Hello,

We build facade and roof washing equipment and sell it through dealers. Their customers still wash windows, walls and roofs from lifts and ropes. We want a hose-fed cleaning quadcopter: pump and water stay on the ground, and the drone carries the hose up and sprays. We expect to sell about 200 a year.

The hanging hose, its water and its drag come to 13.8 kg. Our pump gives 12 L/min at 150 bar, and the line on board must stand 200 bar. The ground hose ends in the usual pressure-washer quick plug. The spray has to leave at least 0.9 m ahead of the propellers, so that their wash doesn't spoil it. For gusts we want short bursts of at least 1.5 times the loaded weight in lift.

It should hover for 0.7 hours without the hose, and for 20 minutes with all of it. Ready to fly, but without the hose, it may weigh 30 kg, so that two people can lift it.

It travels in a van. Folded, it must fit a space 1.1 m square and 0.8 m high; whatever reaches forward for the spray may come off with hand tools. Folding itself must need no tools, and nothing may unfold or fold by accident. The battery must also change without tools.

It works in its own spray, so we ask for IP65. It must hold its heading beside steel-framed buildings, where a compass misleads. The crew must be able to see all four corners at dusk.

Dealers do the repairs. They must be able to change a damaged rotor, with whatever carries it, using hand tools and no soldering.

Regards,
Product manager

---

**1. What the hose asks of the rotors**

I set a mass budget of 26.2 kg. With 13.8 kg of hose that makes 40 kg, or 392 N: 98 N a rotor in hover. The burst of 1.5 times asks for 588 N. The jet pushes back with 0.2 kg/s × 173 m/s = 35 N, which a tilt of about 5 degrees balances.

Propellers of 36 inches suit this. At equal thrust, ideal power rises as diameter falls. A 30 inch set would lift the unloaded hover from about 3.2 to 3.8 kW, and the 2,383 Wh pack would last 0.62 hours, short of 0.7. A 40 inch set would leave 45 mm between neighbouring tips, against 146 mm now, with rotors 750 mm from the middle.

Each motor drives its propeller directly. At full power, 3,000 W at 3,100 rpm is 9.2 N m, for 177 N of thrust; the motor gives 12.5 N m at peak. Hover with the full hose takes 9.2 × 98 / 177 = 5.1 N m at the mass budget, and 5.4 at the 28.6 kg that I estimate for the drone. A stator stack 20 mm high gives only 5.2 steady, so I take one of 25 mm, for about 6.5. A reducer would help too, but would add gears and seals in the spray.

**2. Arms that thrust holds open**

Fixed arms fail: even with the blades folded, the motors would span about 1.17 m. Arms that fold sideways would put the thrust's moment across the length of a short pin, and leave the lock to resist drag and yaw. I fold them downward instead, 372 mm from the middle, on a 5 mm pin 33 mm below the tube's axis. Thrust then presses the joint's faces together. At full thrust the moment is 177 N × 0.378 m = 67 N m; over the 56 mm from pin to upper rim that is 1.2 kN, or 31 MPa in the pin's two shear planes.

The lock only has to hold the arm up when the rotors stand still. A lever and a sprung link go 2.5 mm over centre and press with about 440 N, 66 mm above the pin: 29 N m, against about 9 N m from the arm's weight. The disc springs also take up wear. A button in the link must be held in before the lever opens, so a snagged sleeve or strap can't release it.

The tubes are carbon fibre, 40 × 37 mm. At the root clamp's edge they carry 177 × 583 / 1,683 mm³ = 61 MPa. Each clamp has a dog-point screw in a hole in the tube, so a loose clamp neither turns nor lets go.

**3. A frame that takes four levers**

Two 7075 plates, 2.28 mm thick, lie 50 mm apart, with a root clamp for each arm between them. The arm's moment becomes a pull in one plate and a push in the other: 177 × 617 / 52.3 = 2.1 kN. Two 4 mm dowels a plate carry it, at about 115 MPa of bearing. Screws in clearance holes alone would have to rely on friction.

**4. Blades that fold and still hold**

A blade of about 126 g, centred about 200 mm from the axis, pulls 0.126 × 0.2 × 325² = 2.7 kN at full power. Its eye is 42 mm wide, with a boss 16 mm high round the bush; the net section of about 243 mm² carries 11 MPa. I keep the root web at 5.8 mm and the aerofoil at 6 mm, since thicker nylon tends to mould with voids. The neck rises at 2.5 degrees, near the line of pull and lift together, which keeps bending low.

**5. Spraying clear of the wash**

A nozzle on the body would sit in the downwash. A level lance puts its orifice 2,009 mm ahead of the middle and 1,021 mm ahead of the discs. A bare 8 mm stainless pipe would sag about 0.12 m over its 1.87 m overhang (2.2 N/m × 1.87⁴ / (8 × 28.7 N m²)) and whip. So the stainless pipe is only a liner, with 58 MPa of hoop stress at its bore at 200 bar, and a 25 mm carbon tube round it gives the stiffness.

The hose hangs from an eye 40 mm behind the middle. Its 13.8 × 0.04 = 0.55 kg m offsets over half of the lance's 0.87 kg m, of which tube and liner make 0.61 and nose and nozzle about 0.26. The eye, not the coupling, carries the 135 N.

**6. Power, heading and water**

The pack is 51.8 V and 46 Ah, good for 138 A steady and 230 A for 10 s. It slides in from behind on acetal runners, behind a latched door. Its plug goes into a socket on the rear right leg and is the only isolator.

Two satellite antennas 398 mm apart give the heading without a compass. The canopy sits on foam and lifts out between them. Each controller has its own gasketed housing beside its motor, which keeps the phase wires short. The motors stay open, because they need air: the slotted rotor cap draws it through base and windings. Windings cast in resin and sealed bearings face the water. A lamp ends each pod, and a domed one hangs below its cover, held where the two halves meet.

Each arm's two power wires and signal lead lie in a loose coil with 49 mm of slack for the fold, and end in plugs under the canopy.

**7. Making 200 a year**

- Fold sleeves, root clamps and motor mounts: sawn from cored 6061 extrusions, so little is left to bore. Both sleeves share one section.
- Motor base and cap: turned 6061, so that bearing seats and spigots run true.
- Plates, brackets, tray and battery box: laser cut, and bent where needed.
- Lever, link, hub and tube clamps: milled.
- Blades, pod covers, lenses and tees: moulded. There are four to eight of each in a drone, which justifies tools; parts split on a middle plane need no slides.
- Canopy: vacuum formed ASA, one a drone.
- Bought: motor sets, bearings, carbon tubes, battery, flight controller, antennas, hose with swaged ends, nozzle, coupler, lower lamps, latch, hinges, labels and straps.

**8. Assembly and repair**

1. Fit leg sockets, root clamps, boards and flight controller to the lower plate; add legs, cross tubes and skids.
2. Build each motor, controller and lock aside. Solder the arm's leads to the controller board here, and nowhere later. Once a lamp board is wired, cover its back with silicone.
3. Join each arm, stick the label on beside its lever, slide the arm into its root clamp, key it and plug it in. Add upper plate, antennas and canopy.
4. Weld the lance's ends to the liner, glue the carbon tube over them, and fit lance, hose and battery box.
5. Check rotor directions and pressure-test the line. Propellers go on last.

To change an arm, a dealer lifts the canopy, takes out the upper plate's screws, which include every arm's pinch screws, and lifts the plate. Then one power plug and the signal lead are pulled, and that arm's key screw is freed.

**9. Verdict on the brief**

- Payload 13.8 kg: met by the sums. With aluminium plates and tray I estimate 28.6 kg for the drone, so hover with the hose takes 42.4 × 9.81 / 4 = 104 N a rotor. At the front, the rest of the lance's moment adds 0.32 × 9.81 / (4 × 0.53) = 1.5 N, and the jet, which pushes back 0.4 m below the discs, adds 35 × 0.4 / (4 × 0.53) = 6.6 N. That makes 112 N, or 5.8 N m, against about 6.5 steady. With the 20 mm stack's 5.2 N m they would hold only 4 × (100 − 1.5) / 9.81 = 40.2 kg, and less in spraying. The 6.5 N m is to be tested with the resin in.
- Burst lift: narrowly missed. The motors could give 708 / 416 = 1.7, but they want 12 kW at their shafts. A limit of 224 A, still to be set in the flight controller, gives 11.6 kW at 51.8 V; 85 % of that lifts about 620 N, or 1.49 times the weight of 42.4 kg, and a part-used pack gives less; at 40.2 kg it would be 1.57 times. To be tested.
- Hover without hose: missed. 2,383 / 3,200 = 0.74 hours at 26.2 kg, but about 0.65 at 28.6 kg. 2.2 kg must come out, which brings it to 0.74. The controller housings are already low and grooved, at 0.17 kg each: a phase carries 50 A in hover, where the 20 mm stack would want 62, so there is less heat to shed. Plates, tray and battery box weigh only about 1.9 kg together, so motor mounts, motor bases and root clamps, 3.2 kg in all, must give part of it; how thin each may be under its load has to be worked out. With the hose, at 42.4 kg, 5.4 kW at the shafts and a drive 85 % efficient give about 22 minutes to empty, so the 20 asked for leave little to land on; at 40.2 kg it would be about 24. Both times and the controllers' heat are to be tested.
- Mass under 30 kg: not shown yet. The estimate of 28.6 kg has only 1.4 kg to spare, so the first complete drone must be weighed before release.
- Nozzle 0.9 m ahead: met, 1.02 m.
- Folded size: met, about 0.92 m square and under 0.68 m high, with the lance off.
- Folding and battery without tools: met. The arm has no buffer, so it is lowered by hand. One that slips can strike or pinch a hand, so a label beside each lever says to hold the arm first.
- No accidental folding: met by button and over-centre lock.
- No accidental unfolding: to be met by straps, which aren't in the model yet. Only their weight holds the folded arms down, and only friction holds the blades, so without straps both can swing out in the van. Four buckled straps, 1.3 m long, will come in the box. Each goes round an arm's tube, both its blades and the nearest leg, a loop of about 1 m, and is taken off to fly.
- 200 bar: hose and nozzle are rated at 250; the welded line is to be tested.
- Quick plug: met by a self-locking coupler, rated at 250 bar.
- IP65: missed for the drone as a whole, since the motors and the battery box are open to air. So what carries current there is sealed by itself: the windings are cast in resin, which may cost steady torque, pack and plug are bought sealed, and silicone covers the backs of the lamp boards. The sealed pack has a valve that lets cell gas out, and its heat under the full hose is to be tested. Canopy, controller housings and all these seals are to be tested. Whether sealing part by part is enough must be asked of the buyer; until the answer is in, the miss stays open.
- Heading: to be tested beside steel.
- Lights at four corners: met from behind, missed in part along the diagonals. The lamps at the pods' ends look outward, so from behind the front two are hidden. The domed lamps below the covers show there: the front ones need a sight line that falls 6 mm over the 1.1 m to the rear ones, well under 1 degree. Along a diagonal the arm, the battery box or the lance plate still hides the far lamp from an eye level with it or about 5 to 22 degrees below it, until one steps aside. Either the domed lamps must move to where nothing hides them, or the buyer must agree to that step; neither is settled. The view from below is to be tested.
- Dealer repair: met, since an arm comes off with its rotor by screws and plugs alone.

Blade fatigue is also untested; soaked blades must be spun behind a guard before release.

**10. Still too heavy**

The model that follows doesn't have the lighter mounts, bases, clamps and plates yet, nor the straps and labels. The lighter parts hold up release, since hover without the hose and burst lift both wait for them.

design.py (build123d, millimetres) builds the pieces and their assembly, and ends with product, the parts list, where each made piece names the folder of its shop programs. Its other words: bodies: what moves as one, the first standing still; joins: how the copies of a body hold; joints: a tree, each at 0 in the pose drawn; stops: copies that meet at the end of a range; loops: pins that close a linkage; followers: pushed along until they touch; springs: their two ends; cables: drawn only; order: each copy with the way it comes from, and how far; show: about six seconds of the product at work; pushed: stays until it is moved on; bends: pressed aside as the other moves; carries: the load of its use; yearly: how many are made in a year; spec: the ratings, loads, sizes and flows of such a product; drives: what moves each axis; tools: tool points with their payload; balances: it walks, flies, swims or balances. Part 1 of 4:

FILE: design.py
"""Hose-fed cleaning quadcopter: four folding arms, 36 inch folding propellers, battery box and a 2.2 m lance."""
import functools
import math

from build123d import *


# ---------------------------------------------------------------- layout (the lance points along +y)
ROTOR_R = 750
ARM_Z = 563
ARM_ANGLES = (45, 135, 225, 315)  # front right, front left, rear left, rear right
ROTOR_HEADINGS = (104, 75, 17, 95)
TUBE_D, TUBE_BORE, TUBE_START, TUBE_CHAMFER = 40, 37, 102, 0.5
KEY_D, KEY_L, KEY_DOG, KEY_HOLE = 5, 6, (3.5, 1.5), 3.6  # at each clamp a dog-point screw enters a hole in the tube, clocks it and keeps it in
KEY_R = TUBE_D / 2 + KEY_L - KEY_DOG[1]
KEY_IN = 16  # from the tube's end
FIT = 0.05  # play of a tube in its clamp before the clamp is drawn shut
SLIT, SLIT_SAW = 1.5, 50
LEAD_IN = 0.4
PITCH = {3: 0.5, 4: 0.7, 5: 0.8, 6: 1.0}
CLEAR = {3: 3.4, 4: 4.5, 5: 5.5, 6: 6.6}

# ---------------------------------------------------------------- centre frame
PLATE_T = 2.28
CLAMP_W, CLAMP_H, CLAMP_T, CLAMP_SCREW_Y = 60, 50, 12, 25
CLAMP_RS, CLAMP_WAIST, CLAMP_CORE = (105, 161), 46, 35  # two blocks and the sleeve between them are one piece
CLAMP_START, CLAMP_L = CLAMP_RS[0] - CLAMP_T / 2, CLAMP_RS[1] - CLAMP_RS[0] + CLAMP_T
DOWEL_D, DOWEL_PRESS, DOWEL_PLAY, ROOT_DOWEL_L, ROOT_DOWEL_Y = 4, 0.02, 0.1, 8, -17  # two dowels pass the arm's 2.1 kN of shear into each plate
DECK_Z = ARM_Z - CLAMP_H / 2
BELLY_Z = DECK_Z - PLATE_T
LOFT_Z = ARM_Z + CLAMP_H / 2
LOWER_HALF, LOWER_CORNER = 150, 178
UPPER_HALF, UPPER_CORNER, HATCH_HALF, HATCH_CORNER = 139, 167, 80, 90
COLLAR_R, COLLAR_T, ARCH_SQUEEZE = 30, 10, 2.5
CANOPY_HALF, CANOPY_CORNER, CANOPY_WALL, CANOPY_DRAFT = 148, 175, 2, 3  # the wall is drawn down from 3 mm sheet
GASKET_T, GASKET_SQUEEZE, GASKET_IN = 5, 1.6, 3.5
CANOPY_Z = DECK_Z + GASKET_T - GASKET_SQUEEZE
EAVES_H, ROOF_H, CROWN_H = 76, 105, 110
ROOF_X, ROOF_Y, ROOF_CORNER = 70, 86, 104
FLUTE_X, FLUTE_R, FLUTE_DEEP = 67, 10, 2.5
CANOPY_SCREW_H = 42
POST_W, POST_BACK = 12, 128
POST_SCREW_Y = 134
WHIP_Y, WHIP_H, WHIP_STUB, WHIP_L, WHIP_DROOP = -58, 64, 27, 112, 50
RUBBER_T, RUBBER_SQUEEZE = 0.8, 0.15  # rubber washers where something passes through the canopy
GROMMET_Y, GROMMET_D = -40, 30
COAX_WAY, COAX_GROMMET_D, MAIN_D, COAX_D = (128, -34), 12, 8, 2.5

# ---------------------------------------------------------------- boards and boxes under the canopy
BOARD_T, BOARD_HOLE = 1.6, 3.2
PDB_HALF, PDB_CORNER, PDB_LIFT = 60, 74, 10
PDB_Z = DECK_Z + PDB_LIFT
PDB_HOLES = [(x, y) for x in (-34, 34) for y in (-16, 16)]
PDB_SOCKET_R, PDB_SIGNAL_R, PDB_SIGNAL_Y = 62, 58, 16
PDB_MAIN, PDB_MAIN_HOLE = [(-6.5, GROMMET_Y), (6.5, GROMMET_Y)], 5.2
PDB_AUX, PDB_HEADER = (0, 52), (0, -54)
STANDOFF_AF, STANDOFF_STUD = 5.5, 6
XT60 = (8.1, 15.6, 8)
XT60_PLUG_H, XT60_PITCH, XT60_HOLE = 17, 7.2, 4.5
FC_LIFT, FC_TRAY, FC_TRAY_T = 15, (80, 76), 1.9
FC_TRAY_Z = PDB_Z + BOARD_T + FC_LIFT
TAPE = (40, 28, 1)
FC, PMU, RECEIVER, RTK = (54, 73, 18), (54, 40, 15), (32, 52, 14), (44, 60, 20)
PMU_AT, RECEIVER_AT, RTK_AT = (0, 100), (0, -104), (-92, 0)
RECEIVER_Z = LOFT_Z + PLATE_T  # on the upper plate, where a hand reaches its plugs under the lifted canopy

# ---------------------------------------------------------------- satellite antennas
MAST_X, MAST_D, MAST_FOOT, MAST_H = 199, 19, 30, 80  # the canopy lifts out between the antennas
MAST_THREAD, MAST_PITCH, MAST_THREAD_L = 15.875, 25.4 / 11, 15  # 5/8-11 UNC survey mount
BRACKET_T, BRACKET_W, BRACKET_IN = 3.04, 40, 120
BRACKET_HOLES = [(130, -11), (130, 11)]
DOME_D, DOME_SEAM, DOME_H = 100, 23, 43
COAX_R = 22

# ---------------------------------------------------------------- fold joint (x from the parting, z from the tube's centre)
FOLD_R, SLEEVE_L, SLEEVE_D, SLEEVE_CORE, SLEEVE_STOP = 372, 70, 46, 39.2, 8
KEEL_W, CREST_W, LEDGE = 20, 8, 23.5
KNUCKLE_R, LUG_R, TONGUE_W, SIDE_PLAY, FORK_TOP = 8, 6, 10, 0.2, -14.5
LUG_FILLET = 4.2
PINCH_XS, PINCH_Z, PINCH_BOTTOM = (46, 58), -28.5, -33.5
SLIT_END, SLIT_DEEP = 44, 18
HINGE_AT, LEVER_AT, TOGGLE_AT, ANCHOR_AT = (0, -33), (0, 31), (75, 28), (22, 32.6)  # the anchor lies 2.5 past the line of the lever's pins
LEVER_SPAN = math.dist(LEVER_AT, TOGGLE_AT)
LEVER_TILT = math.degrees(math.atan2(LEVER_AT[1] - TOGGLE_AT[1], TOGGLE_AT[0] - LEVER_AT[0]))
LINK_SPAN = math.dist(ANCHOR_AT, TOGGLE_AT)
LINK_TILT = math.degrees(math.atan2(ANCHOR_AT[1] - TOGGLE_AT[1], TOGGLE_AT[0] - ANCHOR_AT[0]))
LOCK_DRAW = math.dist(LEVER_AT, ANCHOR_AT) + LINK_SPAN - LEVER_SPAN  # the link's springs give these 0.2 more as the lock goes over centre
GRIP_T, POWER_D, SIGNAL_D, LAMP_LEAD_D = 4, 5, 3, 2.4  # a rubber disc shuts the arm's root and grips the wires
WIRE_SLIT = 0.3  # grip and gland are slit, and go on over finished leads
COIL_R, COIL_PITCH, COIL_TURNS = 11.5, 150, 3  # in the arm the wires lie in a coil: 49 mm of slack, of which the fold takes 34
POWER_YS, POWER_Z, SIGNAL_Z = (-3.5, 3.5), -3, 4
FOLD_RANGE = 90
ANCHOR_FOLDED = (HINGE_AT[0] + ANCHOR_AT[1] - HINGE_AT[1], HINGE_AT[1] - ANCHOR_AT[0] + HINGE_AT[0])
LINK_SHORT = LINK_SPAN - LOCK_DRAW
TOGGLE_OPEN = round(math.degrees(math.acos((LEVER_SPAN ** 2 + LINK_SHORT ** 2 - math.dist(LEVER_AT, ANCHOR_FOLDED) ** 2) / (2 * LEVER_SPAN * LINK_SHORT))) + LINK_TILT - LEVER_TILT - 0.05, 1)
LEVER_TAIL, LEVER_TIP, LEVER_WEB, LEVER_TOP = -13, 108, 8, 11
ANCHOR_TOP = LEVER_AT[1] + LEVER_WEB - (ANCHOR_AT[0] + 2) * math.tan(math.radians(LEVER_TILT))  # the shut lever lies on it
# The link is a sprung strut (x from the anchor): a rod slides in a forked block, and two nuts on it set a stack of disc springs.
# They press the sleeves together with 440 N, 3.2 times what the arm's weight asks, and with 600 N at dead centre
LINK_W, LINK_R, LINK_FORK, LINK_END = 14, 4.8, 11, 32
ROD_D, ROD_PLAY, ROD_TIP, ROD_TRAVEL, ROD_THREAD, ROD_RELIEF, ROD_HEAD = 4, 0.05, 22, 0.4, 5, (1.9, 1.6), 9
DISC, DISC_NEST, DISC_SETS, STACK_FITTED, SHIM_T = (8, 4.2, 0.4), 3, 5, 6.5, 0.5  # DIN 2093 A 8; the stack is 7 long when free
ROD_NUT_X, ROD_NUT_AF, ROD_NUT_H, JAM_NUT_H = LINK_END + SHIM_T + STACK_FITTED, 8, 4.7, 2.5
# A sprung button in the link stands in a hole of the lever's cheek: the lever opens only while a finger holds it in
BUTTON_X, BUTTON_D, BUTTON_PLAY, BUTTON_L, BUTTON_STROKE, BUTTON_CHAMFER, BUTTON_HOLLOW = 15.5, 6, 0.08, 13, 2.6, 0.8, (3.5, 9)
BUTTON_HOLE, BUTTON_DISH, BUTTON_RAMP = 6.4, 10.2, (6, 2)  # the ramp: radius, and how far it cuts into the cheek
BUTTON_SPRING, BUTTON_SPRING_FREE, BUTTON_SPRING_COILS = (3.2, 0.4), 16, 16  # outside and wire: 3 N at rest, 4.5 N pressed
KEEPER_D, KEEPER_L, KEEPER_BITE = 2, 8, 0.5  # a spring pin lies in a groove of the rod and of the button, and ends their travel
KEEPER_REACH = math.sqrt(KEEPER_BITE * (KEEPER_D - KEEPER_BITE))
ROD_R, BUTTON_R = (ROD_D - ROD_PLAY) / 2, (BUTTON_D - BUTTON_PLAY) / 2
KEEPERS = [(25.3, ROD_R + KEEPER_D / 2 - KEEPER_BITE), (BUTTON_X + BUTTON_R + KEEPER_D / 2 - KEEPER_BITE, -0.5)]
PIN_D, PIN_PLAY, PIN_HEAD, PIN_HEAD_H, PIN_GROOVE, PIN_GRIP, PIN_TAIL = 5, 0.05, 7.8, 1.5, 4, 20.15, 1.6
CLIP_T, CLIP_SLOT = 0.7, 0.75

# ---------------------------------------------------------------- motor mount and controller (x from the rotor's axis)
MOUNT_X0, MOUNT_X1, MOUNT_TUBE_END, MOUNT_D = -186, 32, -86, 45
MOUNT_TOP, WING_Z, WING_HALF, MOUNT_KEEL = 24, 14, 36, 14
MOUNT_PINCH_XS, MOUNT_PINCH_Z, MOUNT_EAR = (-156, -125, -94), -26.5, 4.5
MOUNT_RISE = (-76, -44, -2)  # the underside rises between these two x to this z
MOUNT_RIB_Y, MOUNT_RIB_W, MOUNT_RIB_FOOT = 27, 8, (18, -13)
MOUNT_WINDOW, MOUNT_WINDOW_Z = (20, 10), -9
MOTOR_PAD_HALF = 31
MOTOR_SCREWS = [(x, y) for x in (-16, 16) for y in (-26.5, 26.5)]
PILOT_D = 32
WIRE_WAY = (-75.5, 21, 32)  # middle, length, width; the arm's plugs pass through it
GLAND_T, GLAND_SQUEEZE, GLAND_WIRE_X, GLAND_SIDE_Y = 4, 0.4, -81.5, 9.5  # the rubber plug in it
GLAND_Z = MOUNT_TOP - GLAND_T / 2
COVER_SCREW = (7, 8)
ESC_X0, ESC_X1, ESC_HALF, ESC_WALL, ESC_SEAL = -186, -62, 28, 2.5, 0.8
ESC_Z = MOUNT_TOP + ESC_SEAL
ESC_FIN_Z, ESC_CEILING, ESC_LUG_Z, ESC_LUG_R = 51, 41, 35, 4.2
ESC_SCREWS = [(x, y) for x in (-160, -88) for y in (-31.5, 31.5)]
ESC_GROOVE_XS, ESC_GROOVE_W, ESC_GROOVE_Z = (-171, -161, -151, -141, -131, -115, -105, -95, -85), 6.5, 44  # clear of the board's screws and the socket's pins
ESC_FLUTE_ZS, ESC_FLUTE_W, ESC_FLUTE_DEEP = (36, 38.6, 41.2), 1.2, 0.6
ESC_BOARD, ESC_BOSS = (116, 48), 0.8
ESC_MID = (ESC_X0 + ESC_X1) / 2
ESC_BOARD_HOLES, ESC_BOSS_R = [*[(x, y) for x in (-54.5, 53) for y in (-19.5, 19.5)], (-1, -6.5)], 3  # the board lies face down: its y is the pod's -y
ESC_BOARD_Z = ESC_CEILING - ESC_BOSS
ESC_POWER_PADS, ESC_PHASE_PADS = [(-13.5, -7), (-13.5, 7)], [(51.5, y) for y in (-9, 0, 9)]
ESC_SIGNAL_PADS, ESC_LAMP_PADS = (-13, 0), (-39.5, 6.5)
PHASE_D, PHASE_HOLE, PHASE_X = 5, 4.5, ESC_MID + ESC_PHASE_PADS[0][0]  # the motor's socket stands on the board and reaches down through the gland
PHASE_BODY, PHASE_NOSE, PHASE_SOCKET_H, PHASE_PLUG_H, PHASE_MATED = (11, 29), (9, 27), 25, 17, 6
PIN_ROOM = 2.5  # in the ceiling, over the socket's solder joints
HEAT_PAD_T = 1  # it insulates the board's whole back

# ---------------------------------------------------------------- motor (z from the tube's centre)
MOTOR_D, RING_BORE, RING_Z0, RING_Z1 = 105, 101.5, 51, 81
STATOR_D, STATOR_BORE, STACK_Z, STACK_H, SLOTS, POLES, END_TURN = 96, 60, 53, 25, 36, 42, 3
BEARING = (15, 28, 7)  # 6902
BEARING_ZS = (31, 71)
GLUE = 0.04
FOOT_D, FOOT_Z, WAIST_D, DISH_Z0, DISH_Z1, DISH_D = 70, 32, 38, 45, 49, 104
BASE_BORE, SEAT_R = 25, (BEARING[1] - 0.02) / 2  # N7
BASE_OUTSIDE = [(PILOT_D / 2 - 0.03 - LEAD_IN, MOUNT_TOP - 2), (PILOT_D / 2 - 0.03, MOUNT_TOP - 2 + LEAD_IN),
                (PILOT_D / 2 - 0.03, MOUNT_TOP), (FOOT_D / 2, MOUNT_TOP), (FOOT_D / 2, FOOT_Z), (WAIST_D / 2, FOOT_Z),
                (WAIST_D / 2, DISH_Z0), (DISH_D / 2, DISH_Z0), (DISH_D / 2, DISH_Z1), (STATOR_BORE / 2 + 2, DISH_Z1), (STATOR_BORE / 2 + 2, STACK_Z),
                ((STATOR_BORE - GLUE) / 2, STACK_Z), ((STATOR_BORE - GLUE) / 2, STACK_Z + STACK_H - 0.5), (STATOR_BORE / 2 - 0.5, STACK_Z + STACK_H)]
BASE_UPPER_SEAT = [(SEAT_R + 0.5, STACK_Z + STACK_H), (SEAT_R, STACK_Z + STACK_H - 0.5), (SEAT_R, BEARING_ZS[1]), (BASE_BORE / 2, BEARING_ZS[1])]
BASE_LOWER_SEAT = [(SEAT_R + 0.5, MOUNT_TOP - 2), (SEAT_R, MOUNT_TOP - 1.5), (SEAT_R, BEARING_ZS[0] + BEARING[2]), (BASE_BORE / 2, BEARING_ZS[0] + BEARING[2])]
VENT_R, VENT_W, VENT_ARC, VENTS = 41.5, 10, 34, 6
CORE_R, CORE_W, CORE_ARC, CORE_Z = 22.5, 9, 28, DISH_Z0 - 0.5  # air ways through the stator's seat
NOTCHES, NOTCH_D, NOTCH_R = 24, 7, 54
SHAFT_SEAT, SHAFT_HEAD, CAP_Z, CAP_BOSS_D = 18, 22, 92, 42
SHAFT_END = BEARING_ZS[0] + 0.3
SHAFT_OUTSIDE = [(BEARING[0] / 2 - 0.5, SHAFT_END), (BEARING[0] / 2, SHAFT_END + 0.5), (BEARING[0] / 2, STACK_Z + STACK_H), (SHAFT_SEAT / 2 - 0.5, STACK_Z + STACK_H),
                 (SHAFT_SEAT / 2 + 0.02, STACK_Z + STACK_H + 1.5), (SHAFT_SEAT / 2 + 0.02, CAP_Z), (SHAFT_HEAD / 2 - 0.03, CAP_Z), (SHAFT_HEAD / 2 - 0.03, CAP_Z + 2.5), (SHAFT_HEAD / 2 - 0.5, CAP_Z + 3)]
SHAFT_THREAD = 13
CAP_TOP = [(CAP_BOSS_D / 2 - 0.5, CAP_Z), (CAP_BOSS_D / 2, CAP_Z - 0.5), (CAP_BOSS_D / 2, 90), (CAP_BOSS_D / 2 + 2, 88), (43, 88), (43.5, 87.5), (MOTOR_D / 2 - 1, 87.5), (MOTOR_D / 2, 86.5), (MOTOR_D / 2, RING_Z1)]
CAP_SPIGOT = [((RING_BORE - GLUE) / 2 - 0.4, 78.2), ((RING_BORE - GLUE) / 2, 78.6), ((RING_BORE - GLUE) / 2, RING_Z1), (MOTOR_D / 2, RING_Z1)]
CAP_RECESS = [(49, 78.2), (49, 81.5), (48, 82.5), (SHAFT_SEAT / 2, 82.5)]
FAN_SLOTS, FAN_W, FAN_R, FAN_Z = 16, 8.2, 26, 85.5  # the cap is a centrifugal fan: it draws air in at the cover and up through base and windings
SPACER_D, SPACER_BORE = 18, 15.2

# ---------------------------------------------------------------- propeller
PIVOT_X, PIVOT_D, PIVOT_PLAY, PIVOT_BORE, PIVOT_HOLE, PIVOT_SINK = 38, 10, 0.04, 6.2, 8.1, 1.5  # a steel sleeve, let into hub and plate and screwed solid
BUSH_D, BUSH_L, BUSH_FLANGE, BUSH_T = 12, 17, 18, 1  # ISO 3547
HUB_T, HUB_END_R, HUB_BOSS, HUB_WAIST = 8, 11, (30, 40), 13
HUB_DROP, HUB_RECESS = 3, (CAP_BOSS_D + 5, 56, 8)  # a recess across its underside lets the hub sit down over the cap's boss
HUB_Z = CAP_Z - HUB_DROP
HUB_SCREWS = [(x, y) for x in (-8, 8) for y in (-14, 14)]
WASHER_T, HUB_PLATE_T = 1.6, 3.04
ROOT_R, ROOT_WEB = 21, 5.8  # a wide, thin eye, since a thick one would mould with voids
ROOT_BOSS, ROOT_FILLET, ROOT_T = 9.3, 2.5, BUSH_L - BUSH_T  # the boss bears on the bush's whole length, and sets the hub's height
BLADE_WASHER, WAVE_T, WAVE_GAP = (20, 10.5, 1), 0.5, 0.7  # a wave washer under the nylon one sets the blade's friction
HUB_GAP = WAVE_GAP + BLADE_WASHER[2] + ROOT_T + BUSH_T
HUB_TOP = HUB_Z + HUB_T + HUB_GAP + HUB_PLATE_T
HUB_WINDOW = (20, 14, 8)  # middle, length, width
BLADE_Z = HUB_Z + HUB_T + HUB_GAP - BUSH_T - ROOT_T / 2
BLADE_FOLD = 110.5  # the blade meets the hub's boss
BLADE_T = 6  # at the aerofoil's crest, as thick as the moulding packs without voids
BLADE_CONE = 0.5  # the blade rises outward, so that its own pull takes the lift's moment off the neck
NECK_CONE, NECK_L = 2.5, 80  # the neck leaves the eye along the line of pull and lift together
EDGE_LAND, EDGE_CROWN = 0.9, 0.12  # edges thicker than the land are crowned, for draft
# along the blade from its pivot: x, leading edge y and z, trailing edge y and z, thickness, edge lands
BLADE_ROWS = [(0, ROOT_R, 0, -ROOT_R, 0, ROOT_WEB, ROOT_WEB), (8, 20.2, -0.1, -20.2, -0.1, ROOT_WEB, ROOT_WEB), (18, 18, 0.1, -18, -0.4, BLADE_T, 5.8), (28, 17, 0.8, -17, -1.5, BLADE_T, 5.8),
              (40, 18, 3, -18, -4.2, BLADE_T, 5), (62, 25, 7, -30, -13, BLADE_T, 1.4), (88, 31, 10, -44, -21, BLADE_T, EDGE_LAND),
              (120, 32, 10, -47, -21, BLADE_T, EDGE_LAND), (165, 30, 9, -42, -17, BLADE_T, EDGE_LAND), (220, 27, 8, -35, -11, BLADE_T, EDGE_LAND), (280, 23, 7, -28, -6, 5, EDGE_LAND), (340, 19, 6, -23, -2, 3.7, EDGE_LAND),
              (380, 16, 5, -20, 0, 3, EDGE_LAND), (400, 12, 3, -20, -1.5, 2.5, EDGE_LAND), (412, 4, -2, -21, -5, 2.1, EDGE_LAND), (419, -10, -9, -22, -10, 1.6, EDGE_LAND)]

# ---------------------------------------------------------------- pod cover and lamp
COVER_WALL, COVER_DRAFT = 2, 1.5
BOWL = [(52, 44.5), (52, 29), (47, 23), (30, 14)]
# faces of the hull: a point on each and the way it looks
HULL = [((0, 0, 41.5), (0, 0.03, 1)), ((0, 0, -19), (0, 0.06, -1)), ((0, 34.5, 0), (0, 1, 0)), ((0, 34.5, 8), (0, 1, -0.5)), ((36, 34.5, 10), (0.62, 0.78, -0.1)),
        ((58, 0, 10), (1, 0.05, 0)), ((48, 0, 41.5), (1, 0.2, 0.55)), ((58, 0, -12), (0.6, 0.08, -1))]
COVER_TAIL = [((-76, 0, 30), (-1, 0.03, 0)), ((-76, 0, 20), (-1, 0.04, -0.85))]
SCALLOP_XS, SCALLOP_R, SCALLOP_DEEP = (-35, -21, -7, 7, 21, 35), 5, 3  # the motor's air goes in at the scalloped rim and at a slot low in each side
COVER_SLOT, COVER_SLOT_AT = (56, 3), (-4, -10)
LAMP_Z, LAMP_R, LAMP_X, LAMP_SEAT_R, LAMP_BARREL_R = 9, 15, 63, 16.6, 19
LENS_X, LENS_RISE, LENS_T = 57, 6, 1.5
LAMP_PADS = (0, -11)
LOW_LAMP_X, LOW_LAMP_Z, LOW_LAMP_D, LOW_LAMP_H, LOW_LAMP_STEM = 30, -18.5, 14, 12, (6, 4)  # a domed lamp below each cover shows all round

GEAR_D, GEAR_WALL, CROSS_D = 25.4, 1.2, 19.05
SKID_X, SKID_L, SHOE_D, SHOE_BORE, SHOE_L = 284, 550, 42, 25, 150
SKID_Z = SHOE_D / 2
LEG_Y, SPLAY = 70, 17
SIN, COS = math.sin(math.radians(SPLAY)), math.cos(math.radians(SPLAY))
LEG_TOP = (BELLY_Z - SKID_Z) / COS
SOCKET_L, SOCKET_BLOCK, SOCKET_STEP, SOCKET_FLOOR, SOCKET_WAY = 36, (38, 36), 19, 7, 20
SOCKET_SCREWS = [(x, y) for x in (-12, 14) for y in (-13.5, 13.5)]
RING_D, RING_FILLET, EAR_W, EAR_X, EAR_SCREW_X = 32, 5, 12, 26, 21.3
LEG_START, LEG_END = GEAR_D / 2, LEG_TOP - SOCKET_FLOOR
CROSS_Z = 230
CROSS_AT = (CROSS_Z - SKID_Z) / COS
CROSS_L = 2 * round(SKID_X - CROSS_AT * SIN - 17)
TEE_WALL, TEE_GAP, TEE_BOSS_R, TEE_BOSS_H, TEE_PAD = 3, 0.3, 4.8, 5, 17.3
SKID_TEE_RUN, SKID_TEE_STEM, SKID_TEE_SCREWS = 32, 50, [(-20, 20), (20, 20)]
CROSS_TEE_RUN, CROSS_TEE_STEM, CROSS_TEE_SCREWS = 23, 42, [(-32, -16), (-32, 16)]
PLUG_CLAMP_AT, PLUG_CLAMP_L, PLUG_EAR_X, PLUG_EAR_W, PLUG_SCREWS = 476, 48, 38, 10, [(28, -12), (28, 12)]

# ---------------------------------------------------------------- tray and battery box
TRAY_Z, TRAY, TRAY_T, TRAY_LIP = 332, (336, 290), 1.9, 14
HANGER_LIFT, HANGER_TOP, HANGER_BOTTOM, HANGER_X, HANGER_W, HANGER_SCREW_X = 10, 14, -12, -36, 18, -27
HANGER_AT = (TRAY_Z + HANGER_LIFT - SKID_Z) / COS
TRAY_HOLES = [(s * (SKID_X - HANGER_AT * SIN + HANGER_SCREW_X), y) for s in (1, -1) for y in (-LEG_Y, LEG_Y)]
BOX, BOX_T, BOX_FOOT = (180, 286, 122), 1.52, 20
BEND_R = 2
BOX_HOLES = [(x, y) for x in (-77, 77) for y in (-110, 110)]
BOX_VENT_D, BOX_VENT_PITCH, BOX_VENTS, BOX_SIDE_VENTS = 15, (26, 28), (6, 9), 3
DOOR_Y, DOOR_OPEN = -TRAY[1] / 2, 145  # the open door hangs against the lance
DOOR_GAP, DOOR_NOTCH = 0.4, (19, 44, 58)  # depth, height, middle
DOOR_HINGE_X, DOOR_HINGE_DROP, DOOR_HINGE = 58, 1.5, (25, 20, 0.9, 3.5)  # butt hinge 25 x 20
DOOR_HINGE_HOLE = (6.1, 8)
LATCH_BAIL_L, LATCH_WIRE, LATCH_PIVOT, LATCH_BAIL, LATCH_HOLES, LATCH_OPEN = 33.5, 3, 8.4, (-7, 6), (-11, -36), 125  # toggle latch 75 x 25
BAIL_LEAN = 10  # the hooked bail leans in and lies on the door's top edge: it draws the door shut and bars it
BAIL_BAR = (LATCH_BAIL[0] + LATCH_BAIL_L * math.cos(math.radians(BAIL_LEAN)), LATCH_BAIL[1] - LATCH_BAIL_L * math.sin(math.radians(BAIL_LEAN)))
CATCH_T, CATCH_W, CATCH_L, CATCH_OUT, CATCH_HOOK, CATCH_RIVETS = 1.9, 13, 33, 3.6, 11, (14, 26)
CATCH_PAD, CATCH_SQUEEZE = (8, 5, 12), 1  # 80 Shore A
LATCH_Z = TRAY_Z + BOX[2] + CATCH_T + CATCH_PAD[1] - CATCH_SQUEEZE + LATCH_WIRE / 2 - BAIL_BAR[0]
BATTERY, PAD, PAD_SQUEEZE = (165, 252, 110), (100, 40, 8), 1  # a pad at each end, of EPDM sponge that gives 25 % at 35 kPa: 70 N
BATTERY_HANDLE, BATTERY_HOOD = (110, 20, 20), (25, 12, 19)
RUNNER, RUNNER_RAMP, RUNNER_Y = (10, 276, 5), 30, -2  # the pack slides on six acetal runners, clear of nuts and rivets
RUNNER_X, RUNNER_SIDE_Z, RUNNER_SCREWS = 52, 74, (-110, 110)
FLOOR_RUNNER_X = 64  # close beside the box's feet, so that the tray's sag can't let the pack down on their screws
BATTERY_Z = TRAY_Z + RUNNER[2]
LEAD_X, LEAD_LOOP, LEAD_RADII = 79, (-25, 77), (33, 24)  # behind the door the leads lie in a loop, which pays out the 190 mm that they lack to the socket

# ---------------------------------------------------------------- lance
BLOCK, BLOCK_X, BLOCK_SCREW = (38, 28, 22), 34, 14
LANCE_PLATE, LANCE_PLATE_T = (92, -LEG_Y - BLOCK[0] / 2, 112), 3.04
LANCE_PLATE_Z = CROSS_Z + BLOCK[1] / 2
SADDLE, SADDLE_YS, SADDLE_SCREW = (44, 31, 12), (-8, 102), 17.2
LANCE_Z = LANCE_PLATE_Z + LANCE_PLATE_T + SADDLE[1] / 2
LANCE_D, LANCE_BORE, LANCE_Y, LANCE_L = 25, 23, -120, 2100
LINER_D, LINER_WALL, WATER_D = 7.938, 1.2, 4.5
LINER_SPACERS, LINER_SPACER_T = 3, 8  # foam rings keep the liner from shaking its welds
G14, G14_CORE, G14_PITCH, SEAL_T = 13.16, 11.8, 1.337, 2.03  # G 1/4 with a bonded seal
STUD_L, STUD_RELIEF, STUD_CONE_R = 12, (5.6, 2), 5.2  # G 1/4 stud with the 60 degree cone of ISO 8434-6
HOSE_D, HOSE_BORE, HOSE_NUT, HOSE_NUT_GRIP, FERRULE_D, HOSE_SEAT, HOSE_END_L = 13, 6.4, (17, 14), 8, 17, 20, 42  # the hose is bought with its swivel ends swaged on
GUARD_BORE, GUARD_L = 20, 60  # a rubber guard covers the union at the lance, and slides back along the hose for the spanners
TAIL_L, TAIL_NECK, TAIL_FLATS, TAIL_FLATS_L = 20, (21.2, 15), 19, 7  # the carbon tube passes over the tail once both ends are welded
NOSE_L, NOSE_COLLAR, NOSE_THREAD, LINER_SEAT = 30, 5, 12, 8
LINER_L = LANCE_L - NOSE_L - TAIL_L + 2 * LINER_SEAT
INLET_X, INLET_Z, INLET_Y, INLET_HEX, INLET_BODY, INLET_STUD = -12, 205, -40, 19.05, 20, 17
INLET_T, INLET_BEND, INLET_W, INLET_FOOT, INLET_EYE = 3.04, 3.2, 42, 22, (8, 22)  # the ground hose hooks into the eye
INLET_SCREWS = [(INLET_X + x, INLET_Y + 14) for x in (-9, 9)]

DOWN = (Align.CENTER, Align.CENTER, Align.MAX)
UP = (Align.CENTER, Align.CENTER, Align.MIN)
X, Y, Z = Vector(1, 0, 0), Vector(0, 1, 0), Vector(0, 0, 1)
LEG_UP = Vector(SIN, 0, COS)  # the upright, as a piece on a leg sees it
LEG_OUT = Vector(COS, 0, -SIN)


# ================================================================ features that many pieces share
def at(point, way=Z):
    """A place on a face that looks along way: a hole goes in there, a screw's head lies there."""
    return Location(Plane(origin=Vector(point), z_dir=Vector(way)))


def rounded(corners):
    """An outline through (x, y) or (x, y, corner radius)."""
    with BuildSketch() as outline:
        points = [c[:2] for c in corners]
        turn = sum(a[0] * b[1] - a[1] * b[0] for a, b in zip(points, points[1:] + points[:1]))
        Polygon(*(points if turn > 0 else points[::-1]), align=None)
        for c in corners:
            if len(c) > 2 and c[2]:
                fillet(outline.vertices().sort_by_distance((c[0], c[1], 0))[0], c[2])
    return outline.sketch


def octagon(half, corner, radius):
    """A square with its corners cut off at that distance from the middle."""
    cut = corner * math.sqrt(2) - half
    quarter = [(half, cut), (cut, half)]
    return rounded([(x * c - y * s, x * s + y * c, radius) for c, s in ((1, 0), (0, 1), (-1, 0), (0, -1)) for x, y in quarter])


def blend(sketch, points, radius):
    fillet([sketch.vertices().sort_by_distance((x, y, 0))[0] for x, y in points], radius)


def drill(places, d, depth):
    with Locations(*places):
        Cylinder(d / 2, depth, align=DOWN, mode=Mode.SUBTRACT)


def tap(places, d, depth, blind=True):
    """A tapped hole; a blind one is drilled three pitches deeper."""
    drill(places, d, depth)
    if blind:
        drill(places, d - PITCH[d], depth + 3 * PITCH[d])


def pinch(points, width):
    """M4 across a slit in the XZ plane: clear in the ear at -y, tapped in the other."""
    drill([at((x, -width / 2, z), -Y) for x, z in points], CLEAR[4], width / 2)
    drill([at((x, -width / 2, z), -Y) for x, z in points], 4, width)


def mouth(place, d):
    with Locations(place):
        Cone(d / 2, d / 2 + LEAD_IN, LEAD_IN, align=DOWN, mode=Mode.SUBTRACT)


def fork_mouth(x, width, z, height):
    """The lead-in of a fork that opens at x, away from the origin."""
    back = x - math.copysign(LEAD_IN, x)
    extrude(Plane.XY.offset(z) * rounded([(x, width / 2 + LEAD_IN), (back, width / 2), (back, -width / 2), (x, -width / 2 - LEAD_IN)]), height / 2, both=True, mode=Mode.SUBTRACT)


def turned(profile):
    """A solid of revolution about z from (radius, z)."""
    with BuildPart() as piece:
        revolve(Plane.XZ * rounded(profile), Axis.Z)
    return piece.part


def tube(d, bore, length):
    with BuildPart() as piece:
        with BuildSketch():
            Circle(d / 2)
            Circle(bore / 2, mode=Mode.SUBTRACT)
        extrude(amount=length)
    return piece.part


def slab(size, radius=3):
    with BuildPart() as piece:
        with BuildSketch():
            RectangleRounded(size[0], size[1], radius)
        extrude(amount=size[2])
    return piece.part


def trim(faces, inset=0.0):
    """Cuts the piece being built back to each face (point, way it looks)."""
    for point, way in faces:
        way = Vector(way).normalized()
        split(bisect_by=Plane(origin=Vector(point) - way * inset, z_dir=way), keep=Keep.BOTTOM)


def spun(points, angles):
    return [tuple((Rot(0, 0, a) * Pos(*p)).position)[:2] for a in angles for p in points]


# ================================================================ centre frame
CLAMP_HOLES = spun([(r, y) for r in CLAMP_RS for y in (-CLAMP_SCREW_Y, CLAMP_SCREW_Y)], ARM_ANGLES)
DOWEL_HOLES = spun([(r, ROOT_DOWEL_Y) for r in CLAMP_RS], ARM_ANGLES)
SOCKET_HOLES = [(s * (SKID_X - LEG_TOP * SIN + x), leg + y) for s in (1, -1) for leg in (-LEG_Y, LEG_Y) for x, y in SOCKET_SCREWS]
POST_HOLES = [(0, POST_SCREW_Y), (0, -POST_SCREW_Y)]
MAST_HOLES, COAX_HOLES = spun(BRACKET_HOLES, (0, 180)), spun([COAX_WAY], (0, 180))


def make_lower_plate():
    with BuildPart() as plate:
        with BuildSketch():
            add(octagon(LOWER_HALF, LOWER_CORNER, 8))
            with Locations(*CLAMP_HOLES, *SOCKET_HOLES, *POST_HOLES, *MAST_HOLES):
                Circle(CLEAR[4] / 2, mode=Mode.SUBTRACT)
            with Locations(*DOWEL_HOLES):
                Circle((DOWEL_D + DOWEL_PLAY) / 2, mode=Mode.SUBTRACT)
            with Locations(*PDB_HOLES):
                Circle(CLEAR[3] / 2, mode=Mode.SUBTRACT)
            with Locations((0, GROMMET_Y)):
                Circle(GROMMET_D / 2, mode=Mode.SUBTRACT)
            with Locations(*COAX_HOLES):
                Circle(COAX_GROMMET_D / 2, mode=Mode.SUBTRACT)
        extrude(amount=PLATE_T)
    return plate.part


def make_upper_plate():
    with BuildPart() as plate:
        with BuildSketch():
            add(octagon(UPPER_HALF, UPPER_CORNER, 8))
            add(octagon(HATCH_HALF, HATCH_CORNER, 12), mode=Mode.SUBTRACT)
            with Locations(*CLAMP_HOLES, *POST_HOLES):
                Circle(CLEAR[4] / 2, mode=Mode.SUBTRACT)
            with Locations(*DOWEL_HOLES):
                Circle((DOWEL_D + DOWEL_PLAY) / 2, mode=Mode.SUBTRACT)
        extrude(amount=PLATE_T)
    return plate.part


def tube_clamp(bore, size, screw_x, tapped_below, plain_above):
    """A block with a bore along z, slit on its +x side; the screw that goes in from +y on that side draws it shut."""
    width, height, thick = size
    with BuildPart() as clamp:
        with BuildSketch():
            RectangleRounded(width, height, 1.5)
            Circle((bore + FIT) / 2, mode=Mode.SUBTRACT)
            with Locations((width / 2, 0)):
                Rectangle(width, SLIT, mode=Mode.SUBTRACT)
        extrude(amount=thick / 2, both=True)
        for side in (1, -1):
            mouth(at((0, 0, side * thick / 2), side * Z), bore + FIT)
        drill([at((screw_x, height / 2, 0), Y)], CLEAR[4], height / 2)
        drill([at((screw_x, height / 2, 0), Y)], 4, height)
        if tapped_below:
            tap([at((-screw_x, -height / 2, 0), -Y)], 4, 10)
        if plain_above:
            tap([at((-screw_x, height / 2, 0), Y)], 4, 10)
    return clamp.part


CLAMP_ZS, DOWEL_DEEP = [r - CLAMP_START for r in CLAMP_RS], ROOT_DOWEL_L - PLATE_T
ROOT_KEY = at((0, KEY_R, TUBE_START + KEY_IN - CLAMP_START), Y)


def on_clamp(x, side):
    """A place on the top (1) or bottom (-1) of each block of a root clamp."""
    return [at((x, side * CLAMP_H / 2, z), Y * side) for z in CLAMP_ZS]


def clamp_section():
    with BuildSketch() as section:
        RectangleRounded(CLAMP_W, CLAMP_H, 1.5)
        Circle(CLAMP_CORE / 2, mode=Mode.SUBTRACT)
    return section.sketch


def make_root_clamp():
    section = clamp_section()
    with BuildPart() as clamp:
        extrude(section, CLAMP_L, dir=Z)
        with Locations((0, 0, CLAMP_T)):
            add(tube(2 * CLAMP_W, CLAMP_WAIST, CLAMP_L - 2 * CLAMP_T), mode=Mode.SUBTRACT)
        drill([at((0, 0, CLAMP_L))], TUBE_D + FIT, CLAMP_START + CLAMP_L - TUBE_START)
        mouth(at((0, 0, CLAMP_L)), TUBE_D + FIT)
        with Locations((CLAMP_W / 2, 0, 0)):
            Box(CLAMP_W, SLIT, CLAMP_L, align=UP, mode=Mode.SUBTRACT)
        drill(on_clamp(CLAMP_SCREW_Y, 1), CLEAR[4], CLAMP_H / 2)
        drill(on_clamp(CLAMP_SCREW_Y, 1), 4, CLAMP_H)
        for side in (1, -1):
            tap(on_clamp(-CLAMP_SCREW_Y, side), 4, 10)
            drill(on_clamp(ROOT_DOWEL_Y, side), DOWEL_D - DOWEL_PRESS, DOWEL_DEEP)
            drill(on_clamp(ROOT_DOWEL_Y, side), DOWEL_D - 0.2, DOWEL_DEEP + 0.5)
        tap([ROOT_KEY], KEY_D, KEY_L, blind=False)
    return clamp.part


def arch(grow, foot):
    with BuildSketch() as outline:
        Circle(COLLAR_R + grow)
        with Locations((0, -(COLLAR_R + grow))):
            Rectangle(2 * (COLLAR_R + grow), 2 * (COLLAR_R + grow))
        with Locations((0, -foot - 50)):
            Rectangle(200, 100, mode=Mode.SUBTRACT)
    return outline.sketch


def make_arm_collar():
    with BuildPart() as collar:
        with BuildSketch():
            add(arch(0, CLAMP_H / 2))
            Circle((TUBE_D - 1) / 2, mode=Mode.SUBTRACT)
        extrude(amount=COLLAR_T)
    return collar.part


def canopy_body(inset):
    """The canopy as a solid, that far inside its skin; it runs on below the rim."""
    lean = math.tan(math.radians(CANOPY_DRAFT))
    rise = ROOF_H - EAVES_H
    faces = []
    for angle, rim, roof in [(a, CANOPY_HALF, ROOF_X) for a in (0, 180)] + [(a, CANOPY_HALF, ROOF_Y) for a in (90, 270)] + [(a, CANOPY_CORNER, ROOF_CORNER) for a in ARM_ANGLES]:
        out = Vector(1, 0, 0).rotate(Axis.Z, angle)
        eaves = rim - EAVES_H * lean
        faces += [(out * rim, out + Z * lean), (out * eaves + Z * EAVES_H, out * rise + Z * (eaves - roof))]
    crown = ROOF_Y ** 2 / (2 * (CROWN_H - ROOF_H))
    with BuildPart() as body:
        with BuildSketch(Plane.XZ):
            with BuildLine():
                edge = CROWN_H - crown + math.sqrt((crown - inset) ** 2 - 220 ** 2)
                Polyline((0, CROWN_H - inset), (0, -20), (220, -20), (220, edge))
                RadiusArc((0, CROWN_H - inset), (220, edge), crown - inset)
            make_face()
        revolve(axis=Axis.Z)
        trim(faces, inset)
        corners = [e for e in body.edges() if e.center().Z > -19 and sum(any(e.is_same(k) for k in f.edges()) for f in body.faces()) == 2]
        fillet(corners, 9 - inset)
        for side in (1, -1):
            for x in (-FLUTE_X, FLUTE_X):
                with Locations(at((x, side * (CANOPY_HALF + FLUTE_R - FLUTE_DEEP), 0), Z - Y * side * lean)):
                    Cylinder(FLUTE_R + inset, 2 * CROWN_H, mode=Mode.SUBTRACT)
    return body.part


def on_canopy(angle, across, height, inset=0.0):
    """A place on the canopy's wall, measured from its rim."""
    lean = math.radians(CANOPY_DRAFT)
    way = Vector(math.cos(lean), 0, math.sin(lean))
    return Rot(0, 0, angle) * Location(Plane(origin=Vector(CANOPY_HALF - height * math.tan(lean), across, height) - way * inset, x_dir=Y, z_dir=way))


CANOPY_SCREWS = [on_canopy(a, 0, CANOPY_SCREW_H) for a in (90, 270)]
WHIP_SEATS = [on_canopy(0, WHIP_Y, WHIP_H), on_canopy(180, -WHIP_Y, WHIP_H)]
SMA_D, SMA_HOLE = 6.35, 6.5  # SMA bulkhead, 1/4-36
CANOPY_HOLES = [(CANOPY_SCREWS, CLEAR[3]), (WHIP_SEATS, SMA_HOLE)]


def make_canopy():
    outside, inside = canopy_body(0), canopy_body(CANOPY_WALL)
    with BuildPart() as canopy:
        add(outside)
        add(inside, mode=Mode.SUBTRACT)
        split(bisect_by=Plane.XY, keep=Keep.TOP)
        for angle in ARM_ANGLES:
            extrude(Rot(0, 0, angle) * Plane.YZ.offset(CANOPY_CORNER - 16).location * Pos(0, ARM_Z - CANOPY_Z) * arch(-ARCH_SQUEEZE, 40), 30, dir=X.rotate(Axis.Z, angle), mode=Mode.SUBTRACT)
        for seats, d in CANOPY_HOLES:
            drill([p * Pos(0, 0, 1) for p in seats], d, 5)
    return canopy.part


def make_canopy_gasket():  # one side, from collar to collar
    edges = [(CANOPY_HALF + out, CANOPY_CORNER + out) for out in (1, -1 - GASKET_IN)]
    bends = [(half, corner * math.sqrt(2) - half) for half, corner in edges]
    ends = spun([(corner, 0.5 - COLLAR_R) for _, corner in edges], ARM_ANGLES[:1])
    half = [bends[0], *ends, bends[1]]
    with BuildPart() as gasket:
        with BuildSketch():
            add(rounded(half + [(x, -y) for x, y in half[::-1]]))
        extrude(amount=GASKET_T)
    return gasket.part


def post_face(height):
    return CANOPY_HALF - CANOPY_WALL / math.cos(math.radians(CANOPY_DRAFT)) - (height + DECK_Z - CANOPY_Z) * math.tan(math.radians(CANOPY_DRAFT))


POST_SEAT = Pos(0, 0, CANOPY_Z - DECK_Z) * on_canopy(0, 0, CANOPY_SCREW_H, CANOPY_WALL)
POST_SIDE = [(POST_BACK, 0), (UPPER_HALF + 2, 0), (post_face(25), 25), (post_face(CLAMP_H), CLAMP_H), (POST_BACK, CLAMP_H)]


def make_canopy_post():
    with BuildPart() as post:
        extrude(Plane.XZ * rounded(POST_SIDE), POST_W / 2, both=True)
        tap([at((POST_SCREW_Y, 0, 0), -Z), at((POST_SCREW_Y, 0, CLAMP_H))], 4, 9)
        tap([POST_SEAT], 3, 5)
    return post.part


def make_distribution_board():
    with BuildPart() as board:
        with BuildSketch():
            add(octagon(PDB_HALF, PDB_CORNER, 0))
            with Locations(*PDB_HOLES):
                Circle(BOARD_HOLE / 2, mode=Mode.SUBTRACT)
            with Locations(*PDB_MAIN):
                Circle(PDB_MAIN_HOLE / 2, mode=Mode.SUBTRACT)
            with Locations(*spun([(PDB_SOCKET_R, side * XT60_PITCH / 2) for side in (-1, 1)], ARM_ANGLES)):
                Circle(XT60_HOLE / 2, mode=Mode.SUBTRACT)
        extrude(amount=BOARD_T)
    return board.part


def make_controller_tray():
    with BuildPart() as tray:
        with BuildSketch():
            RectangleRounded(*FC_TRAY, 14)
            with Locations(*PDB_HOLES):
                Circle(CLEAR[3] / 2, mode=Mode.SUBTRACT)
        extrude(amount=FC_TRAY_T)
    return tray.part

def make_antenna_bracket():
    with BuildPart() as bracket:
        with BuildSketch():
            add(rounded([(BRACKET_IN, -BRACKET_W / 2, 4), (MAST_X, -BRACKET_W / 2), (MAST_X, BRACKET_W / 2), (BRACKET_IN, BRACKET_W / 2, 4)]))
            with Locations((MAST_X, 0)):
                Circle(BRACKET_W / 2)
                Circle(CLEAR[6] / 2, mode=Mode.SUBTRACT)
            with Locations(*BRACKET_HOLES):
                Circle(CLEAR[4] / 2, mode=Mode.SUBTRACT)
        extrude(amount=BRACKET_T)
    return bracket.part


MAST_RELIEF = (6.2, 5)
MAST_OUTSIDE = [(MAST_THREAD / 2 - 1.5, MAST_H + MAST_THREAD_L), (MAST_THREAD / 2, MAST_H + MAST_THREAD_L - 1.5), (MAST_THREAD / 2, MAST_H + MAST_RELIEF[1]), (MAST_RELIEF[0], MAST_H + MAST_RELIEF[1]),
                (MAST_RELIEF[0], MAST_H), (MAST_D / 2, MAST_H), (MAST_D / 2, 10), (MAST_FOOT / 2, 4), (MAST_FOOT / 2, 0)]


def make_antenna_post():
    with BuildPart() as post:
        add(turned([(0, MAST_H + MAST_THREAD_L), *MAST_OUTSIDE, (0, 0)]))
        tap([at((0, 0, 0), -Z)], 6, 12)
    return post.part


# ================================================================ fold joint
LUG_TOP, KNUCKLE_BOTTOM = LEVER_AT[1] + LUG_R, HINGE_AT[1] - KNUCKLE_R
SLEEVE_KEYS = {way: at((way * (SLEEVE_STOP + KEY_IN), 0, -KEY_R), -Z) for way in (-1, 1)}


def ribbed_ring(d, core, ribs):
    """The section of an extrusion: a ring with ribs (width, how far up or down)."""
    with BuildSketch() as section:
        Circle(d / 2)
        for width, reach in ribs:
            with Locations((0, reach / 2)):
                Rectangle(width, abs(reach))
        blend(section, [(s * w / 2, math.copysign(math.sqrt(d * d - w * w) / 2, reach)) for w, reach in ribs for s in (1, -1)], 1)
        Circle(core / 2, mode=Mode.SUBTRACT)
    return section.sketch


def sleeve_section():
    return ribbed_ring(SLEEVE_D, SLEEVE_CORE, [(KEEL_W, KNUCKLE_BOTTOM - 0.5), (CREST_W, LUG_TOP + 1.5)])


def pinch_lug(way):
    near, far = PINCH_XS
    return [(way * (near - 12), -LEDGE, LUG_FILLET), (way * (near - 3), PINCH_BOTTOM, 4), (way * (far + 3), PINCH_BOTTOM, 4), (way * (far + 9), -LEDGE, LUG_FILLET)]


def sleeve(way, side, holes):
    """One half of the fold: way is the direction in which its tube leaves."""
    with BuildPart() as half:
        extrude(Plane.YZ.offset(-way * 10) * sleeve_section(), SLEEVE_L + 10, dir=X * way)
        extrude(Plane.XZ * rounded(side), SLEEVE_D, both=True, mode=Mode.INTERSECT)
        drill([at((way * SLEEVE_L, 0, 0), X * way)], TUBE_D + FIT, SLEEVE_L - SLEEVE_STOP)
        mouth(at((way * SLEEVE_L, 0, 0), X * way), TUBE_D + FIT)
        with BuildSketch(Plane.XZ):
            with Locations((way * (SLIT_END + SLEEVE_L / 2), -SLIT_DEEP - SLIT_SAW / 2)):
                SlotCenterToCenter(SLEEVE_L, SLIT_SAW)
        extrude(amount=SLIT / 2, both=True, mode=Mode.SUBTRACT)
        pinch([(way * x, PINCH_Z) for x in PINCH_XS], KEEL_W)
        tap([SLEEVE_KEYS[way]], KEY_D, KEY_L, blind=False)
        for (x, z), d in holes:
            drill([at((x, KEEL_W, z), Y)], d, 2 * KEEL_W)
    return half.part


def nose(way, z, r):
    """A lug round a pin at height z. It stands past the parting, and is given from the parting outward."""
    up, reach = math.copysign(1, z), r - SIDE_PLAY
    return [(0, z - up * r), (way * LUG_FILLET, z - up * r), (way * reach, z - up * r / 2, 3), (way * reach, z + up * r, reach)]


INNER_SIDE = [(-SLEEVE_L, LEDGE), (-15, LEDGE, LUG_FILLET), (-4, LUG_TOP, 6), *nose(1, LEVER_AT[1], LUG_R)[::-1], *nose(1, HINGE_AT[1], KNUCKLE_R),
              (-12, KNUCKLE_BOTTOM, 3), (-18, -LEDGE, LUG_FILLET), *pinch_lug(-1), (-SLEEVE_L, -LEDGE)]
OUTER_SIDE = [(SLEEVE_L, LEDGE), (ANCHOR_AT[0] + 10, LEDGE, LUG_FILLET), (ANCHOR_AT[0] + 4.5, ANCHOR_TOP, 3.5), (ANCHOR_AT[0] - 4.5, ANCHOR_TOP, 3.5), (ANCHOR_AT[0] - 10, LEDGE, LUG_FILLET), (0, LEDGE),
              *nose(-1, HINGE_AT[1], KNUCKLE_R), (12, KNUCKLE_BOTTOM, 3), (18, -LEDGE, LUG_FILLET), *pinch_lug(1), (SLEEVE_L, -LEDGE)]
INNER_PINS, OUTER_PINS = [(HINGE_AT, PIN_D), (LEVER_AT, PIN_D)], [(HINGE_AT, PIN_D), (ANCHOR_AT, DOWEL_D - DOWEL_PRESS)]
TONGUE_END = 26


def make_inner_sleeve():
    half = sleeve(-1, INNER_SIDE, INNER_PINS)
    with BuildPart() as inner:
        add(half)
        with Locations((0, 0, FORK_TOP)):  # the fork; its floor stops the folded arm
            Box(2 * KNUCKLE_R, TONGUE_W + SIDE_PLAY, FORK_TOP - KNUCKLE_BOTTOM, align=DOWN, mode=Mode.SUBTRACT)
        fork_mouth(KNUCKLE_R - SIDE_PLAY, TONGUE_W + SIDE_PLAY, HINGE_AT[1], 2 * KNUCKLE_R)
    return inner.part


def make_outer_sleeve():
    half = sleeve(1, OUTER_SIDE, OUTER_PINS)
    with BuildPart() as outer:
        add(half)
        with Locations(*[(0, s * (TONGUE_W + KEEL_W) / 2, -LEDGE) for s in (1, -1)]):  # the tongue
            Box(2 * TONGUE_END, KEEL_W, 20, align=DOWN, mode=Mode.SUBTRACT)
    return outer.part


LEVER_POCKET_R, LEVER_NECK, LEVER_CHEEK, LEVER_SKIRT = 3.3, 9, 4.5, (50, -4.5)  # the skirt covers the link's dowel and takes the button
LEVER_PLACE, LINK_PLACE = Pos(LEVER_AT[0], 0, LEVER_AT[1]) * Rot(0, LEVER_TILT, 0), Pos(ANCHOR_AT[0], 0, ANCHOR_AT[1]) * Rot(0, LINK_TILT, 0)
BUTTON_AT = (LEVER_PLACE.inverse() * LINK_PLACE * Pos(BUTTON_X, KEEL_W / 2, 0)).position
RAMP_AT = Vector(BUTTON_AT.X, (LINK_W + SIDE_PLAY) / 2 + BUTTON_RAMP[1] - BUTTON_RAMP[0], LEVER_SKIRT[1])
LEVER_SIDE = [(LEVER_TAIL, LEVER_TOP - 1), (LEVER_TAIL + 3, LEVER_TOP), (LEVER_SPAN + 8, LEVER_TOP), (LEVER_TIP, LEVER_TOP - 1.2), (LEVER_TIP, LEVER_WEB), (LEVER_SPAN + 11, LEVER_WEB, LUG_FILLET),
              (LEVER_SPAN + 4.5, -5.3, 5), (LEVER_SPAN - 4.5, -5.3, 5), (LEVER_SPAN - 9, LEVER_CHEEK, LEVER_POCKET_R), (LEVER_SKIRT[0] + 3, LEVER_CHEEK, LEVER_POCKET_R), (*LEVER_SKIRT, 2),
              (9, LEVER_SKIRT[1], LUG_FILLET), (3.5, -5.6, 5), (-4.8, -5.6, 5), (-8, LEVER_WEB, LEVER_POCKET_R), (LEVER_TAIL, LEVER_WEB)]


def lever_channel():
    with BuildSketch() as channel:
        Rectangle(40, CREST_W + SIDE_PLAY)
        with Locations((LEVER_NECK + LEVER_TIP / 2, 0)):
            RectangleRounded(LEVER_TIP, LINK_W + SIDE_PLAY, LEVER_POCKET_R)
    return channel.sketch


LEVER_PINS, TOGGLE_HOLE = [(0, 0, 0), (LEVER_SPAN, 0, 0)], PIN_D - PIN_PLAY - 0.03


def make_lock_lever():
    channel = lever_channel()
    with BuildPart() as lever:
        extrude(Plane.XZ * rounded(LEVER_SIDE), KEEL_W / 2, both=True)
        extrude(Plane.XY.offset(LEVER_WEB) * channel, 20, dir=-Z, mode=Mode.SUBTRACT)
        drill([at(Vector(p) + Y * KEEL_W / 2, Y) for p in LEVER_PINS], PIN_D, KEEL_W)
        drill([at(BUTTON_AT, Y)], BUTTON_HOLE, KEEL_W / 2)
        for place, r in ((at(BUTTON_AT, Y), BUTTON_DISH / 2), (at(RAMP_AT, -Z), BUTTON_RAMP[0])):  # the finger's dish, and the ramp that pushes the button in as the lever shuts
            with Locations(place):
                Cone(0, r, r, align=DOWN, mode=Mode.SUBTRACT)
    return lever.part


def wire_holes(holes):
    """Holes (place, diameter, the way its slit runs out) in the sketch of a rubber piece."""
    for place, d, angle in holes:
        with Locations(Pos(*place) * Rot(0, 0, angle)):
            Circle(d / 2, mode=Mode.SUBTRACT)
            Rectangle(TUBE_D, WIRE_SLIT, align=(Align.MIN, Align.CENTER), mode=Mode.SUBTRACT)


def make_cable_grip():
    with BuildPart() as grip:
        with BuildSketch():
            Circle((TUBE_BORE + 0.4) / 2)
            wire_holes([*[((y, POWER_Z), POWER_D, 180 * (y < 0)) for y in POWER_YS], ((0, SIGNAL_Z), SIGNAL_D, 90)])
        extrude(amount=GRIP_T)
    return grip.part


BUTTON_SEAT, ROD_SEAT = at((BUTTON_X, LINK_W / 2, 0), Y), at((LINK_END, 0, 0), X)
KEEPER_SEATS = [at((x, y, LINK_R)) for x, y in KEEPERS]
ROD_BORE_L = LINK_END - ROD_TIP + ROD_TRAVEL


def link_side():
    with BuildSketch() as side:
        Circle(LINK_R)
        Rectangle(LINK_END, 2 * LINK_R, align=(Align.MIN, Align.CENTER))
    return side.sketch


def make_lock_link():
    side = link_side()
    with BuildPart() as link:
        extrude(Plane.XZ * side, LINK_W / 2, both=True)
        drill([at((0, LINK_W / 2, 0), Y)], DOWEL_D + 0.1, LINK_W)
        Box(2 * LINK_FORK, CREST_W + SIDE_PLAY, 2 * LINK_R, mode=Mode.SUBTRACT)
        fork_mouth(-LINK_R, CREST_W + SIDE_PLAY, 0, 2 * LINK_R)
        drill([BUTTON_SEAT], BUTTON_D, BUTTON_L)
        drill([ROD_SEAT], ROD_D, ROD_BORE_L)
        drill(KEEPER_SEATS, KEEPER_D, 2 * LINK_R)
    return link.part


ROD_NECK, ROD_END, ROD_THREAD_START = LINK_SPAN - ROD_HEAD / 2, LINK_SPAN + ROD_HEAD / 2, ROD_NUT_X + 0.6
ROD_OUTSIDE = [(ROD_R - LEAD_IN, ROD_TIP), (ROD_R, ROD_TIP + LEAD_IN), (ROD_R, ROD_THREAD_START), (ROD_THREAD / 2, ROD_THREAD_START + 0.5), (ROD_THREAD / 2, ROD_NECK), (ROD_HEAD / 2, ROD_NECK), (ROD_HEAD / 2, ROD_END)]
BUTTON_BACK = BUTTON_STROKE - BUTTON_L
BUTTON_OUTSIDE = [(BUTTON_R - LEAD_IN, BUTTON_BACK), (BUTTON_R, BUTTON_BACK + LEAD_IN), (BUTTON_R, BUTTON_STROKE - BUTTON_CHAMFER), (BUTTON_R - BUTTON_CHAMFER, BUTTON_STROKE)]
# grooves: radius, start, width
ROD_GROOVES = [(ROD_R - KEEPER_BITE - 0.1, KEEPERS[0][0] - KEEPER_REACH - ROD_TRAVEL, 3), (ROD_RELIEF[0], ROD_NECK - ROD_RELIEF[1], ROD_RELIEF[1])]
BUTTON_GROOVE = (BUTTON_R - KEEPER_BITE - 0.1, KEEPERS[1][1] - KEEPER_REACH - LINK_W / 2, 4.6)
ROD_EYE = at((ROD_HEAD / 2, 0, LINK_SPAN), X)


def groove(r, start, width):
    with Locations((0, 0, start)):
        add(tube(4 * r, 2 * r, width), mode=Mode.SUBTRACT)
